To: interrupter design team
Subject: kick-off, 40.5 kV vacuum interrupter bottle

Our medium-voltage breaker customers need a sealed vacuum interrupter bottle, three per breaker, for indoor switchgear. We plan 6,000 a year at a works cost of 350 euros or less.

Ratings: 40.5 kV, 2,000 A, 50 Hz. It withstands 95 kV for a minute and 185 kV impulse across the open contacts. It breaks 31.5 kA, carries that for 4 s and makes 80 kA peak, tested in the breaker to IEC 62271-100. It loses 100 W at most at 2,000 A. The breaker keeps its terminals at 90 °C or below.

The pole gives us:
- room 145 mm across and 540 mm long, moving end up;
- a flat fixed terminal with three M8 screws on a 60 mm circle;
- a drive rod with an M16 thread, 30 mm deep, tightened to 60 N·m against 27 mm spanner flats, 8 mm high;
- a flexible lead whose clamp needs a seat 33 mm across and 41 mm long, spanner flats included;
- a stroke of 20 ± 2 mm, opening at 1.6 m/s and closing at 1.3 m/s, with 3,100 N of contact force.

The bottle's moving parts may weigh 4.5 kg. With the rod off, air pressure must keep the contacts shut with at least 120 N; holding them open may take 400 N (both without the parts' weight). The contacts may wear by 2.5 mm in all. Outside, live ends stay 260 mm apart over the surface; the pole adds further insulation. A fitter may push sideways with 200 N near the moving end.

Life is 10,000 operations and 20 years, without service.

We are a vacuum tube maker. Furnace time is our bottleneck, so each bottle gets two runs at most. Skilled fitters are few: alignment must come from the pieces or simple gauges.

The designer's answer:

**Voltage, blow and heat**

Three things load this bottle. At the shortest stroke, 18 mm, an impulse of 185 kV puts 10 kV/mm on the open gap on average. Each closing lands up to 4.5 kg at 1.3 m/s on the contacts, which then carry 3,100 N. And vacuum carries no heat away, so nearly every watt must leave through the two conductors.

**Two tubes and a floating shield**

The arc's metal vapour must not coat the insulator, so a metal shield surrounds the contacts. One 300 mm ceramic tube, with the shield carried from one end, saves a seam. But the shield is then live, and the whole voltage stands across one gap. I want 14.5 mm on each side of an 80 mm contact with the voltage shared; unshared, that becomes 29 mm. The shield grows to 142 mm outside and the ceramic to about 159 mm, over the 145 mm allowed. So I use two equal alumina tubes, 130 mm across and 150 mm long, with a copper washer between them that holds the shield and floats.

The tubes are pressed, fired and ground, with 118 mm seats in their ends. The filler does not wet bare alumina, so we buy them with their end faces metallised and nickel plated, which takes none of our furnace time. Copper outgrows alumina by about 11 millionths per kelvin: over 780 K and 117 mm that is 1.0 mm. The copper shields therefore enter the seats with 1 mm of play, which closes in the furnace and centres the stack.

Each end is closed by a 304L cap drawn from 1.5 mm sheet. Its rim stands edge-on on the copper flange of an end shield, so soft copper, not ceramic, takes the difference in shrinkage. A nickel-iron alloy would match the ceramic better, but it is dear and magnetic. Both ends use the same cap and shield, so one set of tools makes 12,000 of each a year.

**Keeping a 31.5 kA arc spread out**

Between plain butt discs an arc stays diffuse only to roughly 10 kA; above that it contracts and melts its root. Spiral contacts drive a contracted arc round, but it still erodes them. I choose an axial magnetic field, which keeps the arc diffuse. Behind each contact sits a copper cup, 80 mm across and 30 mm high, with six sawn slots tilted by 20°. Current winds up the fingers between them. The same cup turned over keeps its hand, so the two fields add. The cups are forged and turned before sawing.

Only the faces that arc need copper-chromium. A 6 mm plate takes about 30 cm³ of it, where a whole contact would take over 100. The price aim settles that. The plates are pressed, sintered, turned and slit, so that eddy currents do not weaken the field.

Soft slotted cups cannot take the blow. I estimate that the fingers alone would yield from about 2,610 N, under the steady force. A stainless spool inside each cup takes it: 3,100 N on its 27 mm waist is 5.4 MPa. It resists about 19 µΩ, where copper of that shape would resist 0.4 µΩ and short out the coil.

**Copper from end to end**

Both stems are oxygen-free copper, turned from bar. The fixed stem is 39 mm across inside the bottle: 2,000 A over 1,195 mm² is 1.7 A/mm². Below its spanner flats, the moving stem is tightest at the clamp seat round the thread, 654 mm² and 3.1 A/mm². The cups' fingers are tighter still, at about 610 mm² by estimate. There 31.5 kA for 4 s adds some 80 K to the warm copper if no heat leaves.

Left at its foot's 53 mm up to the clamp seat, the moving stem alone would weigh 4.4 kg and need a wider bellows. Stepped down to 45, 40, 37 and 33 mm it weighs 2.85 kg, and the moving group 4.0 kg.

The terminal flange, 78 mm across and 17.5 mm thick, is a separate piece brazed to the fixed stem. Turning both from one bar would make over 5 kg of chips.

**A bellows set between its two ends**

A hydroformed 316L bellows, 62 mm outside and 49 mm inside, is the only moving seal. Air on its mean area pushes the contacts shut: 0.101 N/mm² × 2,419 mm² = 245 N. Its spring rate is less certain; my two estimates are 6.2 and 9.3 N/mm.

If it were at free length when closed, 22 mm of stroke at the stiffer rate would take 450 N, over the limit. So the free length is 108.5 mm and the closed length 115.9 mm. Closed, the stretch takes back 46 N and leaves 199 N. Open by 20 mm, holding takes 245 + 12.6 × 6.2 = 323 N.

A 1 mm stainless hood on the stem keeps spatter off the lower folds.

**Guiding without length**

The stem needs a long bearing. The same sleeve standing above the collar, with the same 28 mm left under the lead's clamp, would make the bottle 547 mm long. I put the sleeve inside the bellows and stay at 487 mm. It bears a 40 mm journal over 70 mm with 0.2 mm of play, so the contact can wander about 0.5 mm.

Half of an 80 W loss, flowing up the stem, makes the sleeve's lower end about 10 K hotter than a 90 °C terminal. That is too close to acetal's limit, so I use glass-filled PA6. One moulding holds bearing, keys and snap hooks. The core must draw out, so the bore has draft, and one stroke of a broach then sizes it.

The keys run in the stem's keyways and keep twist off the bellows: 60 N·m gives 12 MPa on their flanks. Twelve teeth of a stamped steel ring pass the torque on into the collar. The fitter should still hold the spanner flats. The collar is turned from tube, with all its inner seats cut in one chucking.

**Two furnace runs**

Every stainless face to be brazed is nickel plated, so that the filler wets it. The first run, with a hotter filler, brazes the fixed group and the moving group, the bellows at its free length. Pilots and shoulders locate the pieces, and a blade in the jig sets each plate's slits over its cup's slots.

For the second run the fixed group, tube, centre washer with shield, tube and moving group are stacked, evacuated and sealed in the vacuum furnace itself, so no pump stem is needed. A bought zirconium getter strip, spot welded in the fixed cap, binds gas freed later. Air then closes the contacts.

Afterwards the retaining ring is set to the keyways with a gauge and laser welded, and the guide is snapped in.

**Check against the brief**

- Room: met, 130 × 487 mm closed, and 512 mm long with the stem at its own stop, in 145 × 540 mm. Terminal, thread, flats and clamp seat: met as given, with three M8 on 60 mm, M16 30 mm deep, flats 27 mm across and 8 mm high, and a seat of 33 × 41 mm.
- Moving mass: met, 4.0 kg of the 4.5 kg allowed.
- Distance over the surface: met, 300 mm for the 260 mm asked.
- 95 and 185 kV: to be tested. I estimate peaks of 18 kV/mm on the contacts' rims and 12 kV/mm on the shield's.
- 31.5 kA, 4 s and 80 kA: to be tested in the breaker.
- Loss: to be tested. I specify 20 µΩ at most, which is 80 W. The guide's temperature follows from it.
- Stroke: met; the stem's own stop comes at 25 mm. It is for handling only: the hooks bear about 6.5 kN by estimate, and an undamped stroke may break them. The breaker's own stop and damper must therefore end every stroke by 22 mm.
- Contact force: met through the spools, at 5.4 MPa where 304L yields at about 170 MPa. The closing blow, 63 to 73 kN by estimate, may bed them into the copper by 0.03 mm; to be tested. It also puts up to 61 MPa on the fixed stem, past annealed copper's yield. How much the stem shortens over 10,000 closings must be worked out before release; if that uses up the spare wear travel, the stem needs a copper that stays hard through the furnace.
- Wear: met, with room for 3 mm where 2.5 mm is asked.
- Shut by air: to be tested. I expect 148 N at the stiffer rate with 3 mm worn away.
- Holding open: to be tested. I expect 381 N at 22 mm and the stiffer rate, which is close to the limit, so the first bellows must confirm the rate.
- Sideways push: to be tested. By hand, 200 N gives 0.6 MPa on the centre washer's brazed ring and 3.6 MPa on the lower end shield's. A harsher estimate has these soft sheets yield from 70 N and 145 N. Soft copper is the price of sparing the ceramic. But the sheets lie flat against the tubes, which keep them from bending there, and 64 N·m over the cap rim's 18,000 mm³ is the 3.6 MPa above, a ninth of the 33 MPa or so at which annealed copper yields. So they stay copper, and before release sealed bottles must take the 200 N and hold their vacuum.
- 60 N·m: not shown. Even spread evenly over the bearing halves of the two flats, it presses them with 83 MPa, and the annealed copper may bruise. A harder end for the stem, such as a brazed steel piece with flats and thread, has to be worked out; it isn't in the model yet. If the guide has to take it, the keys see 12 MPa and the hooks some 34 MPa from the ring's teeth.
- 10,000 operations and 20 years: to be tested. Worn contacts stretch the bellows to 1.10 of its free length, and the longest stroke presses it to 0.87.
- Two furnace runs, and alignment by pieces and gauges: met.
- Works cost: not costed, so the 350 euros stay open until every piece and both furnace runs are priced. Thin contact plates, shared end pieces and the separate flange serve it.

design.py (build123d, millimetres) builds the pieces and their assembly, and ends with product, the parts list, where each made piece names the folder of its shop programs. Its other words: bodies: what moves as one, the first standing still; joins: how the copies of a body hold; joints: a tree, each at 0 in the pose drawn; holds_by: the pair that keeps a setting, or hand, or load; stops: copies that meet at the end of a range; springs: their two ends; order: each copy with the way it comes from, and how far; show: about six seconds of the product at work; stands: false if it is held, hung or bolted down; mounted: what a wall, door or bench holds; set: formed after fitting; part_of: the larger machine; carries: the load of its use; yearly: how many are made in a year; spec: the ratings, loads, sizes and flows of such a product; tools: tool points with their payload; fills: oil, gas, sand, potting or vacuum in a vessel, not drawn.

FILE: design.py
"""Vacuum interrupter, 40.5 kV, 2000 A, 31.5 kA: contacts closed, moving end up."""
from math import radians, tan

from build123d import *

BRAZE_GAP = 0.1  # room for the filler
PLAY = 0.2  # at punched and moulded faces
HOT_PLAY = 1  # what copper outgrows the ceramic by in the furnace
EDGE = 0.5

# Envelope
TUBE_D, TUBE_L = 130, 150
TUBE_BORE, TUBE_SEAT_D, TUBE_SEAT_L = 117, 118, 15  # a ground seat in each end
REGISTER_D = TUBE_SEAT_D - HOT_PLAY  # on the shields, which centre the tubes
SEAM_D = 129
CAP_D, CAP_H, CAP_R = 126, 13, 6
CAP_CREST_D, CAP_FLOOR_D, CAP_FLOOR_Z = 107, 96, 6
COLLAR_D, COLLAR_H = 87, 34
SHEET, BEND = 1.5, 3  # caps
PASSAGE_D, PILOT_H = 76, 2  # each cap is centred on a pilot, of the pad or the collar
PILOT_D = PASSAGE_D - PLAY
PIPE_D, COLLAR_BORE = 88.9, 72.9  # ISO 1127 tube for the collar
COVER_SEAT_D, COVER_DEPTH, COVER_T = 81, 27, 1
RING_SEAT_D, RING_DEPTH, RING_BORE, RING_T = 84, 21, 72, 2
COVER_D, RING_D = COVER_SEAT_D - PLAY, RING_SEAT_D - PLAY
TOOTH_W, TOOTH_L, TOOTH_R, TOOTH_PLAY = 5, 3.5, 1, 0.3

# Fixed stem, with its flange and pad
FLANGE_D, FLANGE_H = 78, 17.5
BOLTS, BOLT_D, BOLT_CIRCLE, BOLT_ANGLE = 3, 8, 60, 60  # ISO 261 M8
FIXED_D, SHOULDER_L = 42, 31  # from the flange; the shoulder is level with the lower cap's crest
FIXED_INNER_D, FIXED_L = 39, 150.5
PAD_D, PAD_BORE, PAD_H = 88, FIXED_INNER_D + BRAZE_GAP, CAP_H - CAP_FLOOR_Z  # carries the lower cap

# Moving stem, from the back of its cup
MOVING_D, MOVING_L = 37, 247
SEAT_D, SEAT_L = 33, 41  # takes the clamp of the flexible lead
FLATS_AF, FLATS_H = 27, 8  # ISO 272 spanner
ROD_D = 16  # ISO 261 M16, for the drive rod
ROD_PITCH, ROD_THREAD_L, ROD_HOLE_L = 2, 30, 36
KEYWAY_W, KEYWAY_AF = 12, 33.2
BREAK = 0.3  # the edges of keyways and flats are broken by this much
FOOT_D, FOOT_L, STOP_D = 53, 20, 45
JOURNAL_D, JOURNAL_L = 40, 174  # gives the keyways deep flanks, and ends inside the guide's boss
GAP, TRAVEL, EROSION = 20, 25, 3  # the breaker's stop and damper end the stroke at 20 +/- 2; the stop at 25 is for handling

# Contacts
SOCKET_D, SOCKET_L = 28, 11  # in the cups and the flange
SPIGOT_D, SPIGOT_L = SOCKET_D - BRAZE_GAP, SOCKET_L - BRAZE_GAP  # its end is brazed too, and in a cup bears the support
CUP_D, CUP_BORE, CUP_H, CUP_FLOOR, CUP_R = 80, 60, 30, 12, 5
SLOTS, SLOT_W, SLOT_TILT, SLOT_ROOT = 6, 1.5, 20, 15
SLOT_Z = (CUP_FLOOR + CUP_H) / 2
NOTCH_Y, NOTCH_W, NOTCH_H = 21, 4, 1.4  # takes the feather edge off each finger
PLATE_T, PLATE_R, PLATE_SPIGOT = 6, 4, 1.5
SLIT_W, SLIT_ROOT, SLIT_ANGLE = 4, 19, 45  # a blade of the brazing jig sets the slits over the slots' mouths
SPOOL_D, SPOOL_WAIST, SPOOL_RIM = 36, 27, 3
SPOOL_H = CUP_H - PLATE_SPIGOT - SOCKET_L - BRAZE_GAP  # short by a foil of filler, so that the plate seats on the cup's fingers

# Bellows, shields and getter
BELLOWS_D, BELLOWS_BORE, BELLOWS_FREE = 62, 49, 108.5
CUFF_L, NECK_L, NECK_R = 4, 5, 1.5  # each end cuff is brazed over a neck, of the stem or the cover
NECK_D = BELLOWS_BORE - BRAZE_GAP
SHIELD_T = 1
HOOD_D, HOOD_H, HOOD_R = 71, 45, 5  # bellows shield
VAPOUR_D, VAPOUR_L, VAPOUR_T = 113, 150, 2
ROLL_W, ROLL_R = 9, 4  # its rolled rims hide the cut edges from the field
WAIST_D, WAIST_L, BEAD_W, BEAD_RAMP = 114, 9, 3, 3.5  # its two beads hold the centre flange between them
END_D, END_H, END_R, REGISTER_H = 109, 22, 4, 4
CURL_D, CURL_H, END_MOUTH = 88, 7, 78
COIN_D, COIN_H = CAP_D - 2 * SHEET - PLAY, 0.3  # a step on each end shield centres the cap's rim
CENTRE_T, CENTRE_H = 1, 7
CENTRE_BORE = WAIST_D + BRAZE_GAP
GETTER, GETTER_X = (6, 30, 0.5), 41.5

# Guide, from the collar's rim
LIP_T, BOSS_D, BOSS_H = 1.5, 47, 14
SNUG, DRAFT = 0.1, 0.6  # play at plug and keys; draft
PLUG_H, SLEEVE_D, SLEEVE_BORE, SLEEVE_L = 2.5, 46.5, 40.6, 60
LANDS, LAND_W, RAIL_W = 4, 5, 3.5
KEY_W, KEY_AF = KEYWAY_W - SNUG, KEYWAY_AF + PLAY
HOOKS, HOOK_T, HOOK_L, HOOK_ROOT, BARB = 12, 2.5, 25, 4, 0.8
CATCH_DEPTH = RING_DEPTH + 0.3  # room for the barbs to click in under the ring
RIBS, RIB_T, RIB_R, RIB_H = 6, 2.5, 31, 12
ROOT_R, RIB_ROOT_R = HOOK_T / 2, RIB_T / 4  # in the inside corners
PLUG_D, SKIRT_D, GUIDE_BORE = RING_SEAT_D - SNUG, RING_BORE - PLAY, JOURNAL_D + PLAY

# Heights in the product
PAD_Z, CUP_Z = FLANGE_H + SHOULDER_L, FLANGE_H + FIXED_L
LOWER_RIM_Z = PAD_Z + CAP_H
LOWER_TUBE_Z = LOWER_RIM_Z + SHIELD_T - COIN_H
CENTRE_Z = LOWER_TUBE_Z + TUBE_L
UPPER_TUBE_Z = CENTRE_Z + CENTRE_T
UPPER_RIM_Z = UPPER_TUBE_Z + TUBE_L + SHIELD_T - COIN_H
COLLAR_Z = UPPER_RIM_Z + CAP_FLOOR_Z
GUIDE_Z = COLLAR_Z + COLLAR_H
RING_Z, COVER_Z = GUIDE_Z - RING_DEPTH, GUIDE_Z - COVER_DEPTH
CONTACT_Z = CUP_Z + CUP_H + PLATE_T
MOVING_Z = CONTACT_Z + PLATE_T + CUP_H
NECK_TOP = FOOT_L + SHIELD_T + NECK_L
BELLOWS_Z = MOVING_Z + FOOT_L + SHIELD_T
BELLOWS_L = COVER_Z - BELLOWS_Z
STOP_L = GUIDE_Z - SLEEVE_L - TRAVEL - MOVING_Z

# One face of each sheet piece, as (r, z) or (r, z, bend radius); the metal lies to its left
END_CAP = [(CAP_D / 2, 0), (CAP_D / 2, CAP_H, CAP_R), (CAP_CREST_D / 2, CAP_H, CAP_R),
           (CAP_FLOOR_D / 2, CAP_FLOOR_Z, BEND), (PASSAGE_D / 2, CAP_FLOOR_Z)]
COVER = [(NECK_D / 2, -NECK_L), (NECK_D / 2, 0, NECK_R), (COVER_D / 2, 0)]
HOOD = [((NECK_D + PLAY) / 2, 0), (HOOD_D / 2, 0, HOOD_R), (HOOD_D / 2, HOOD_H)]
CENTRE_FLANGE = [(CENTRE_BORE / 2, CENTRE_H), (CENTRE_BORE / 2, 0, 3 * CENTRE_T), (SEAM_D / 2, 0)]
END_SHIELD = [(END_MOUTH / 2, CURL_H - END_H), (CURL_D / 2, CURL_H - END_H, 2 * SHIELD_T), (CURL_D / 2, -END_H, END_R),
              (END_D / 2, -END_H, END_R), (REGISTER_D / 2, -REGISTER_H, END_R), (REGISTER_D / 2, 0, 2 * SHIELD_T), (SEAM_D / 2, 0)]
VAPOUR_HALF = [(WAIST_D / 2, WAIST_L / 2, ROLL_R), (REGISTER_D / 2, WAIST_L / 2 + BEAD_RAMP, ROLL_R),
               (REGISTER_D / 2, WAIST_L / 2 + BEAD_RAMP + BEAD_W, ROLL_R), (VAPOUR_D / 2, WAIST_L / 2 + 2 * BEAD_RAMP + BEAD_W, ROLL_R),
               (VAPOUR_D / 2, VAPOUR_L / 2, ROLL_R), (VAPOUR_D / 2 - ROLL_W, VAPOUR_L / 2, ROLL_R),
               (VAPOUR_D / 2 - ROLL_W, VAPOUR_L / 2 - ROLL_W, ROLL_R), (VAPOUR_D / 2 - ROLL_R, VAPOUR_L / 2 - ROLL_W)]
VAPOUR_SHIELD = [(r, -z, *radius) for r, z, *radius in VAPOUR_HALF[::-1]] + VAPOUR_HALF

UP = (Align.CENTER, Align.CENTER, Align.MIN)
DOWN = (Align.CENTER, Align.CENTER, Align.MAX)
OUTWARD = (Align.MIN, Align.CENTER)


def outline(rows):
    """A line through the rows, rounded where a row has a radius."""
    with BuildLine(mode=Mode.PRIVATE) as line:
        FilletPolyline([row[:2] for row in rows], radius=[row[2] if row[2:] else 0 for row in rows[1:-1]])
    return line.wire()


def sheet_ring(rows, thickness):
    """A round piece of sheet of even thickness."""
    face = outline(rows)
    with BuildPart() as ring:
        with BuildSketch(Plane.XZ):
            make_face(face.offset_2d(thickness, side=Side.LEFT).edges())
        revolve(axis=Axis.Z)
    return ring.part


def circles(piece, diameter):
    """The round edges of one diameter, lowest first."""
    return piece.edges().filter_by(GeomType.CIRCLE).filter_by(lambda e: abs(2 * e.radius - diameter) < 0.01).sort_by(Axis.Z)


def level(piece, z):
    """The edges at one height."""
    return piece.edges().filter_by_position(Axis.Z, z - 0.01, z + 0.01)


def teeth(width):
    """Wedges round the retaining ring's bore; their flanks run the way that the hooks between them bend."""
    flank = 180 / HOOKS
    with BuildSketch(mode=Mode.PRIVATE) as wedges:
        with PolarLocations(RING_BORE / 2, HOOKS):
            Trapezoid(width + 2 * TOOTH_L * tan(radians(flank)), 2 * TOOTH_L, 90 - flank, rotation=90)
    return wedges.sketch


def make_insulator():
    with BuildPart() as tube:
        Cylinder(TUBE_D / 2, TUBE_L, align=UP)
        with Locations(*tube.faces().filter_by(Axis.Z)):
            CounterBoreHole(TUBE_BORE / 2, TUBE_SEAT_D / 2, TUBE_SEAT_L)
        chamfer(circles(tube, TUBE_D), EDGE)
        chamfer([circles(tube, TUBE_SEAT_D)[end] for end in (0, -1)], 2 * EDGE)
    return tube.part


def make_end_cap():
    return sheet_ring(END_CAP, SHEET)


def make_collar():
    with BuildPart() as collar:
        Cylinder(COLLAR_D / 2, COLLAR_H, align=UP)
        Cylinder(PILOT_D / 2, PILOT_H, align=DOWN)
        with Locations((0, 0, COLLAR_H)):
            CounterBoreHole(COLLAR_BORE / 2, COVER_SEAT_D / 2, COVER_DEPTH)
            Hole(RING_SEAT_D / 2, RING_DEPTH)
    return collar.part


def make_bellows_cover():
    return sheet_ring(COVER, COVER_T)


def make_bellows_shield():
    return sheet_ring(HOOD, SHIELD_T)


def make_end_shield(rows=END_SHIELD):
    with BuildPart() as shield:
        add(sheet_ring(rows, SHIELD_T))
        with BuildSketch(Plane.XY.offset(SHIELD_T)):  # coined land for the cap's rim
            Circle(SEAM_D)
            Circle(COIN_D / 2, mode=Mode.SUBTRACT)
        extrude(amount=-COIN_H, mode=Mode.SUBTRACT)
    return shield.part


def make_vapour_shield():
    return sheet_ring(VAPOUR_SHIELD, VAPOUR_T)


def make_centre_flange():
    return sheet_ring(CENTRE_FLANGE, CENTRE_T)


def make_terminal_flange():
    with BuildPart() as flange:
        Cylinder(FLANGE_D / 2, FLANGE_H, align=UP)
        chamfer(circles(flange, FLANGE_D), EDGE)
        with Locations((0, 0, FLANGE_H)):
            Hole(SOCKET_D / 2, SOCKET_L)
            with PolarLocations(BOLT_CIRCLE / 2, BOLTS, BOLT_ANGLE):
                Hole(BOLT_D / 2)
    return flange.part


def make_fixed_stem():
    with BuildPart() as stem:
        for d, top in (FIXED_D, SHOULDER_L), (FIXED_INNER_D, FIXED_L), (SPIGOT_D, FIXED_L + SPIGOT_L):
            Cylinder(d / 2, top, align=UP)
        Cylinder(SPIGOT_D / 2, SPIGOT_L, align=DOWN)
        chamfer([circles(stem, SPIGOT_D)[end] for end in (0, -1)], EDGE)
    return stem.part


def make_cap_pad():
    with BuildPart() as pad:
        Cylinder(PAD_D / 2, PAD_H, align=UP)
        Cylinder(PILOT_D / 2, PAD_H + PILOT_H, align=UP)
        Hole(PAD_BORE / 2)
        chamfer(circles(pad, PAD_BORE)[0], PLAY)
    return pad.part


def make_moving_stem():
    with BuildPart() as stem:
        for d, top in ((FOOT_D, FOOT_L), (NECK_D, NECK_TOP), (STOP_D, STOP_L), (JOURNAL_D, JOURNAL_L),
                       (MOVING_D, MOVING_L - SEAT_L), (SEAT_D, MOVING_L)):
            Cylinder(d / 2, top, align=UP)
        Cylinder(SPIGOT_D / 2, SPIGOT_L, align=DOWN)
        chamfer([circles(stem, d)[-1] for d in (SEAT_D, MOVING_D, JOURNAL_D, NECK_D)] + [circles(stem, SPIGOT_D)[0]], EDGE)
        with BuildSketch(Plane.XY.offset(MOVING_L)):  # spanner flats
            with PolarLocations(FLATS_AF / 2, 2):
                Rectangle(SEAT_D, SEAT_D, align=OUTWARD)
        extrude(amount=-FLATS_H, mode=Mode.SUBTRACT)
        for side in 1, -1:  # keyways
            with BuildSketch(Plane.XZ.offset(side * KEYWAY_AF / 2)):
                SlotCenterPoint((0, MOVING_L), (0, STOP_L), KEYWAY_W)
            extrude(amount=side * JOURNAL_D, mode=Mode.SUBTRACT)
        with Locations((0, 0, MOVING_L)):
            CounterBoreHole((ROD_D - ROD_PITCH) / 2, ROD_D / 2, ROD_THREAD_L, ROD_HOLE_L)
        chamfer(circles(stem, ROD_D)[-1], EDGE)
    return stem.part


def make_coil_cup():
    with BuildPart() as cup:
        Cylinder(CUP_D / 2, CUP_H, align=UP)
        fillet(circles(cup, CUP_D)[0], CUP_R)
        with Locations((0, 0, CUP_H)):
            Hole(CUP_BORE / 2, CUP_H - CUP_FLOOR)
            CounterBoreHole(SOCKET_D / 2, SPOOL_D / 2, CUP_H - SOCKET_L)
        with PolarLocations(SLOT_ROOT, SLOTS):  # the fingers between the slots form the coil
            with Locations(Location((0, 0, SLOT_Z), (SLOT_TILT, 0, 0))):
                Box(CUP_D, 2 * CUP_D, SLOT_W, align=(*OUTWARD, Align.CENTER), mode=Mode.SUBTRACT)
        with BuildSketch(Plane.XY.offset(CUP_H)):
            with PolarLocations(SLOT_ROOT, SLOTS), Locations((0, NOTCH_Y)):
                Rectangle(CUP_D / 2, NOTCH_W, align=OUTWARD)
        extrude(amount=-NOTCH_H, mode=Mode.SUBTRACT)
    return cup.part


def make_contact_plate():
    with BuildPart() as plate:
        Cylinder(CUP_D / 2, PLATE_T, align=UP)
        fillet(circles(plate, CUP_D)[-1], PLATE_R)
        Cylinder((CUP_BORE - BRAZE_GAP) / 2, PLATE_SPIGOT, align=DOWN)
        with BuildSketch():  # slits against eddy currents
            with PolarLocations(SLIT_ROOT, SLOTS):
                SlotOverall(CUP_D / 2, SLIT_W, align=OUTWARD)
        extrude(amount=PLATE_T, both=True, mode=Mode.SUBTRACT)
    return plate.part


def make_contact_support():
    with BuildPart() as spool:
        Cylinder(SPOOL_WAIST / 2, SPOOL_H, align=UP)
        with Locations((0, 0, 0), (0, 0, SPOOL_H - SPOOL_RIM)):
            Cylinder((SPOOL_D - BRAZE_GAP) / 2, SPOOL_RIM, align=UP)
    return spool.part


def make_bellows():
    with BuildPart() as bellows:  # the room of its folds and its two end cuffs
        Cylinder(BELLOWS_D / 2, BELLOWS_L, align=UP)
        Hole(BELLOWS_BORE / 2)
        fillet(circles(bellows, BELLOWS_D) + circles(bellows, BELLOWS_BORE)[-1:], NECK_R)
    return bellows.part


def make_retaining_ring():
    with BuildPart() as ring:
        with BuildSketch() as blank:
            Circle(RING_D / 2)
            Circle(RING_BORE / 2, mode=Mode.SUBTRACT)
            add(teeth(TOOTH_W))  # between the guide's hooks, they keep it from turning
            fillet(blank.vertices().sort_by_distance((0, 0, 0))[:2 * HOOKS], TOOTH_R)
        extrude(amount=RING_T)
    return ring.part


def make_guide(broached=True):
    arm, barb, lean = SKIRT_D / 2, RING_BORE / 2 + BARB, tan(radians(DRAFT))
    wall = SLEEVE_BORE / 2 + lean * SLEEVE_L
    with BuildPart() as guide:
        with BuildSketch(Plane.XZ):  # a skirt of hooks, which catch under the retaining ring
            Polygon((arm, -PLUG_H), (arm - HOOK_T, -PLUG_H), (arm - HOOK_T + EDGE, -HOOK_L), (arm - PLAY, -HOOK_L),
                    (barb, -CATCH_DEPTH - 1), (barb, -CATCH_DEPTH), (arm, -CATCH_DEPTH), align=None)
        revolve(axis=Axis.Z)
        with BuildSketch(Plane.XY.offset(-HOOK_L)):
            add(teeth(TOOTH_W + TOOTH_PLAY))
        extrude(amount=HOOK_L - HOOK_ROOT, taper=DRAFT, mode=Mode.SUBTRACT)
        fillet(level(guide, -HOOK_ROOT).filter_by(GeomType.LINE), ROOT_R)
        with BuildSketch(Plane.XZ):  # the plug centres it in the collar
            Polygon((0, 0), (0, -PLUG_H), (arm, -PLUG_H), (PLUG_D / 2, EDGE - PLUG_H), (PLUG_D / 2, 0), align=None)
        revolve(axis=Axis.Z)
        Cylinder(COLLAR_D / 2, LIP_T, align=UP)
        Cone(BOSS_D / 2, BOSS_D / 2 - lean * BOSS_H, BOSS_H, align=UP)
        Cone(SLEEVE_D / 2 - lean * SLEEVE_L, SLEEVE_D / 2, SLEEVE_L, align=DOWN)
        fillet(level(guide, -PLUG_H) + level(guide, LIP_T).sort_by(SortBy.RADIUS)[:1], ROOT_R)
        with BuildSketch():  # ribs that brace the sleeve
            with PolarLocations(wall, RIBS, 180 / RIBS):
                Rectangle(RIB_R - wall, RIB_T, align=OUTWARD)
        extrude(amount=-RIB_H, taper=DRAFT)
        fillet(guide.edges(Select.NEW), RIB_ROOT_R)
        Cone(JOURNAL_D / 2 - lean * BOSS_H, JOURNAL_D / 2, BOSS_H, align=UP, mode=Mode.SUBTRACT)
        Cone(wall, SLEEVE_BORE / 2, SLEEVE_L, align=DOWN, mode=Mode.SUBTRACT)
        # Lands bear the journal, and two keys of two rails each keep twist off the bellows; air passes between the rails
        with BuildSketch(Plane.XY.offset(-SLEEVE_L)):
            with PolarLocations(JOURNAL_D / 2, LANDS, 180 / LANDS):
                Rectangle(wall - JOURNAL_D / 2 + EDGE, LAND_W, align=OUTWARD)
            with PolarLocations(KEYWAY_AF / 2, 2, 90), GridLocations(0, KEYWAY_W + SNUG - RAIL_W, 1, 2):
                Rectangle(wall - KEYWAY_AF / 2, RAIL_W, align=OUTWARD)
        extrude(amount=SLEEVE_L, taper=-DRAFT)
        if broached:  # takes the draft off bore, lands and keys
            with BuildSketch():
                Circle(GUIDE_BORE / 2)
                with PolarLocations(KEY_AF / 2, 2, 90):
                    Rectangle(KEY_W, KEY_W, align=OUTWARD, mode=Mode.SUBTRACT)
            extrude(amount=SLEEVE_L, both=True, mode=Mode.SUBTRACT)
    return guide.part


def make_getter():
    with BuildPart() as strip:
        Box(*GETTER, align=UP)
    return strip.part


if __name__ == "__main__":
    OVER = (180, 0, 0)
    insulator, cap, end_shield = make_insulator(), make_end_cap(), make_end_shield()
    cup, plate, support = make_coil_cup(), make_contact_plate(), make_contact_support()
    assembly = Compound(children=[
        Location((0, 0, 0)) * make_terminal_flange(),  # Terminal flange-1
        Location((0, 0, FLANGE_H)) * make_fixed_stem(),  # Fixed stem-1
        Location((0, 0, PAD_Z)) * make_cap_pad(),  # Cap pad-1
        Location((0, 0, LOWER_RIM_Z), OVER) * cap,  # End cap-1
        Location((GETTER_X, 0, LOWER_RIM_Z - CAP_FLOOR_Z + SHEET)) * make_getter(),  # Getter-1
        Location((0, 0, LOWER_TUBE_Z), OVER) * end_shield,  # End shield-1
        Location((0, 0, CUP_Z)) * cup,  # Coil cup-1
        Location((0, 0, CUP_Z + SOCKET_L)) * support,  # Contact support-1
        Location((0, 0, CUP_Z + CUP_H), (0, 0, SLIT_ANGLE)) * plate,  # Contact plate-1
        Location((0, 0, LOWER_TUBE_Z)) * insulator,  # Insulator-1
        Location((0, 0, CENTRE_Z)) * make_centre_flange(),  # Centre flange-1
        Location((0, 0, CENTRE_Z + CENTRE_H / 2)) * make_vapour_shield(),  # Vapour shield-1
        Location((0, 0, UPPER_TUBE_Z)) * insulator,  # Insulator-2
        Location((0, 0, MOVING_Z - CUP_H), (180, 0, SLIT_ANGLE)) * plate,  # Contact plate-2
        Location((0, 0, MOVING_Z - SOCKET_L), OVER) * support,  # Contact support-2
        Location((0, 0, MOVING_Z), OVER) * cup,  # Coil cup-2
        Location((0, 0, MOVING_Z)) * make_moving_stem(),  # Moving stem-1
        Location((0, 0, MOVING_Z + FOOT_L)) * make_bellows_shield(),  # Bellows shield-1
        Location((0, 0, BELLOWS_Z)) * make_bellows(),  # Bellows-1
        Location((0, 0, UPPER_TUBE_Z + TUBE_L)) * end_shield,  # End shield-2
        Location((0, 0, UPPER_RIM_Z)) * cap,  # End cap-2
        Location((0, 0, COLLAR_Z)) * make_collar(),  # Collar-1
        Location((0, 0, COVER_Z)) * make_bellows_cover(),  # Bellows cover-1
        Location((0, 0, RING_Z)) * make_retaining_ring(),  # Retaining ring-1
        Location((0, 0, GUIDE_Z)) * make_guide(),  # Guide-1
    ])


def made(folder, material, finish):
    return {"folder": folder, "material": material, "finish": finish}


def brazed(*chain):
    """Each copy is brazed to the next with silver-copper filler, in a vacuum furnace; stainless pieces are nickel plated for it."""
    return [[a, b, "braze"] for a, b in zip(chain, chain[1:])]


def stacked(*copies, side=1):
    return [{"put": [copy], "from": [0, 0, side], "travel": 2 * TUBE_L} for copy in copies]


COPPER, STAINLESS = "copper OFHC", "stainless steel 304L"
product = {
    "name": "Vacuum interrupter 40.5 kV 2000 A",
    "yearly": 6000,
    "part_of": "vacuum circuit breaker",
    "pieces": {
        "Insulator": made("insulator", "ceramic Al2O3", "white ceramic"),
        "Terminal flange": made("terminal_flange", COPPER, "#d18c4a copper"),
        "Fixed stem": made("fixed_stem", COPPER, "#d18c4a copper"),
        "Cap pad": made("cap_pad", COPPER, "#d18c4a copper"),
        "Moving stem": made("moving_stem", COPPER, "#d18c4a copper"),
        "Coil cup": made("coil_cup", COPPER, "copper"),
        "Contact plate": made("contact_plate", "copper-chromium contact", "copper"),
        "Contact support": made("contact_support", STAINLESS, "stainless steel"),
        "End cap": made("end_cap", STAINLESS, "#808286 stainless steel"),
        "Collar": made("collar", STAINLESS, "#a89a88 nickel"),
        "Bellows cover": made("bellows_cover", STAINLESS, "stainless steel"),
        "Retaining ring": made("retaining_ring", STAINLESS, "stainless steel"),
        "Bellows": made("bellows", "stainless steel 316L", "stainless steel"),
        "Bellows shield": made("bellows_shield", STAINLESS, "stainless steel"),
        "Vapour shield": {**made("vapour_shield", COPPER, "copper"), "set": True},
        "End shield": made("end_shield", COPPER, "copper"),
        "Centre flange": made("centre_flange", COPPER, "copper"),  # soft, so that it yields to the ceramic as it cools; not magnetic
        "Guide": made("guide", "PA6-GF30 V0", "black plastic"),
        "Getter": {"bought": "zirconium alloy getter on steel strip 30 x 6 x 0.5", "material": STAINLESS, "finish": "steel", "grams": 1},
    },
    "bodies": {
        "bottle": ["Fixed stem-1"],
        "stem": ["Moving stem-1", "Bellows shield-1", "Coil cup-2", "Contact support-2", "Contact plate-2"],
    },
    "joins": [
        *brazed("Terminal flange-1", "Fixed stem-1", "Cap pad-1", "End cap-1", "End shield-1", "Insulator-1", "Centre flange-1",
                "Insulator-2", "End shield-2", "End cap-2", "Collar-1", "Bellows cover-1", "Bellows-1"),
        *brazed("Centre flange-1", "Vapour shield-1"),
        *brazed("Fixed stem-1", "Coil cup-1", "Contact plate-1", "Contact support-1", "Coil cup-1"),
        *brazed("Bellows shield-1", "Moving stem-1", "Coil cup-2", "Contact plate-2", "Contact support-2", "Coil cup-2"),
        *brazed("Fixed stem-1", "Contact support-1"),
        *brazed("Moving stem-1", "Contact support-2"),
        ["Getter-1", "End cap-1", "weld"],  # spot welds
        ["Retaining ring-1", "Collar-1", "weld"],  # by laser
        ["Guide-1", "Retaining ring-1", "snap"],
    ],
    # Air in the bellows (245 N), less their stretch (46 N), keeps the contacts shut; the breaker's rod holds them open with 323 N
    "joints": [{"name": "open", "type": "slide", "on": "bottle", "moves": "stem", "at": [0, 0, GUIDE_Z], "axis": [0, 0, 1], "range": [0, TRAVEL],
                "holds_by": "load"}],
    "stops": [{"joint": "open", "at": 0, "between": ["Contact plate-2", "Contact plate-1"]},
              {"joint": "open", "at": TRAVEL, "between": ["Moving stem-1", "Guide-1"]}],
    "springs": [{"copy": "Bellows-1", "from": ["stem", [0, 0, BELLOWS_Z]], "to": ["bottle", [0, 0, BELLOWS_Z + BELLOWS_L]]}],
    "fills": [{"in": "Insulator-1", "of": "vacuum", "litres": 2.5}],  # in the whole envelope, not one tube
    "order": [
        {"group": "fixed cap", "steps": [{"put": ["End cap-1"]}, *stacked("Getter-1", "End shield-1")]},
        {"group": "shield", "steps": [{"put": ["Centre flange-1"]}, *stacked("Vapour shield-1")]},
        {"group": "moving cap", "steps": [{"put": ["End shield-2"]}, *stacked("End cap-2", "Collar-1", "Bellows cover-1")]},
        {"group": "moving end", "steps": [{"put": ["Moving stem-1"]}, *stacked("Coil cup-2", "Contact support-2", "Contact plate-2", side=-1),
                                          *stacked("Bellows shield-1", "Bellows-1", "@moving cap")]},
        {"put": ["Terminal flange-1"]},
        *stacked("Fixed stem-1", "Cap pad-1", "@fixed cap", "Coil cup-1", "Contact support-1", "Contact plate-1"),
        *stacked("Insulator-1", "@shield", "Insulator-2", "@moving end"),
        # After the sealing braze a gauge in the keyways centres the ring and turns it to suit the stem; only then is it welded
        *stacked("Retaining ring-1", "Guide-1"),
    ],
    "show": [{"move": {"open": GAP}, "seconds": 1}, {"move": {"open": GAP}, "seconds": 1}, {"move": {"open": 0}, "seconds": 1}] * 2,
    "carries": [{"on": ["Moving stem-1"], "newtons": 3100}],  # the breaker's contact spring, through the closed contacts
    "stands": False,
    "mounted": ["Terminal flange-1"],
    "spec": {
        # Heat leaves through the stems to the breaker's air-cooled terminals; 80 W is the upper limit
        "volts": 40500, "amps": 2000, "hz": 50, "ka": 31.5, "bil_kv": 185, "watts_lost": 80, "cooling": "AN", "grams": 12350,
        "loads": [{"on": "Collar-1", "newtons": 200, "way": [1, 0, 0], "at": [-COLLAR_D / 2, 0, RING_Z]}],  # a fitter's push
        "size": [TUBE_D, TUBE_D, MOVING_Z + MOVING_L],
        "mates": [["Terminal flange-1", f"PCD {BOLT_CIRCLE}"], ["Terminal flange-1", f"M{BOLT_D}"], ["Moving stem-1", f"M{ROD_D}"]],
        "swap": {"pull": [0, 0, 1], "grip": "Insulator-2", "release": "three M8 screws, the lead's clamp and the drive rod", "live": False, "tools": True},
    },
}
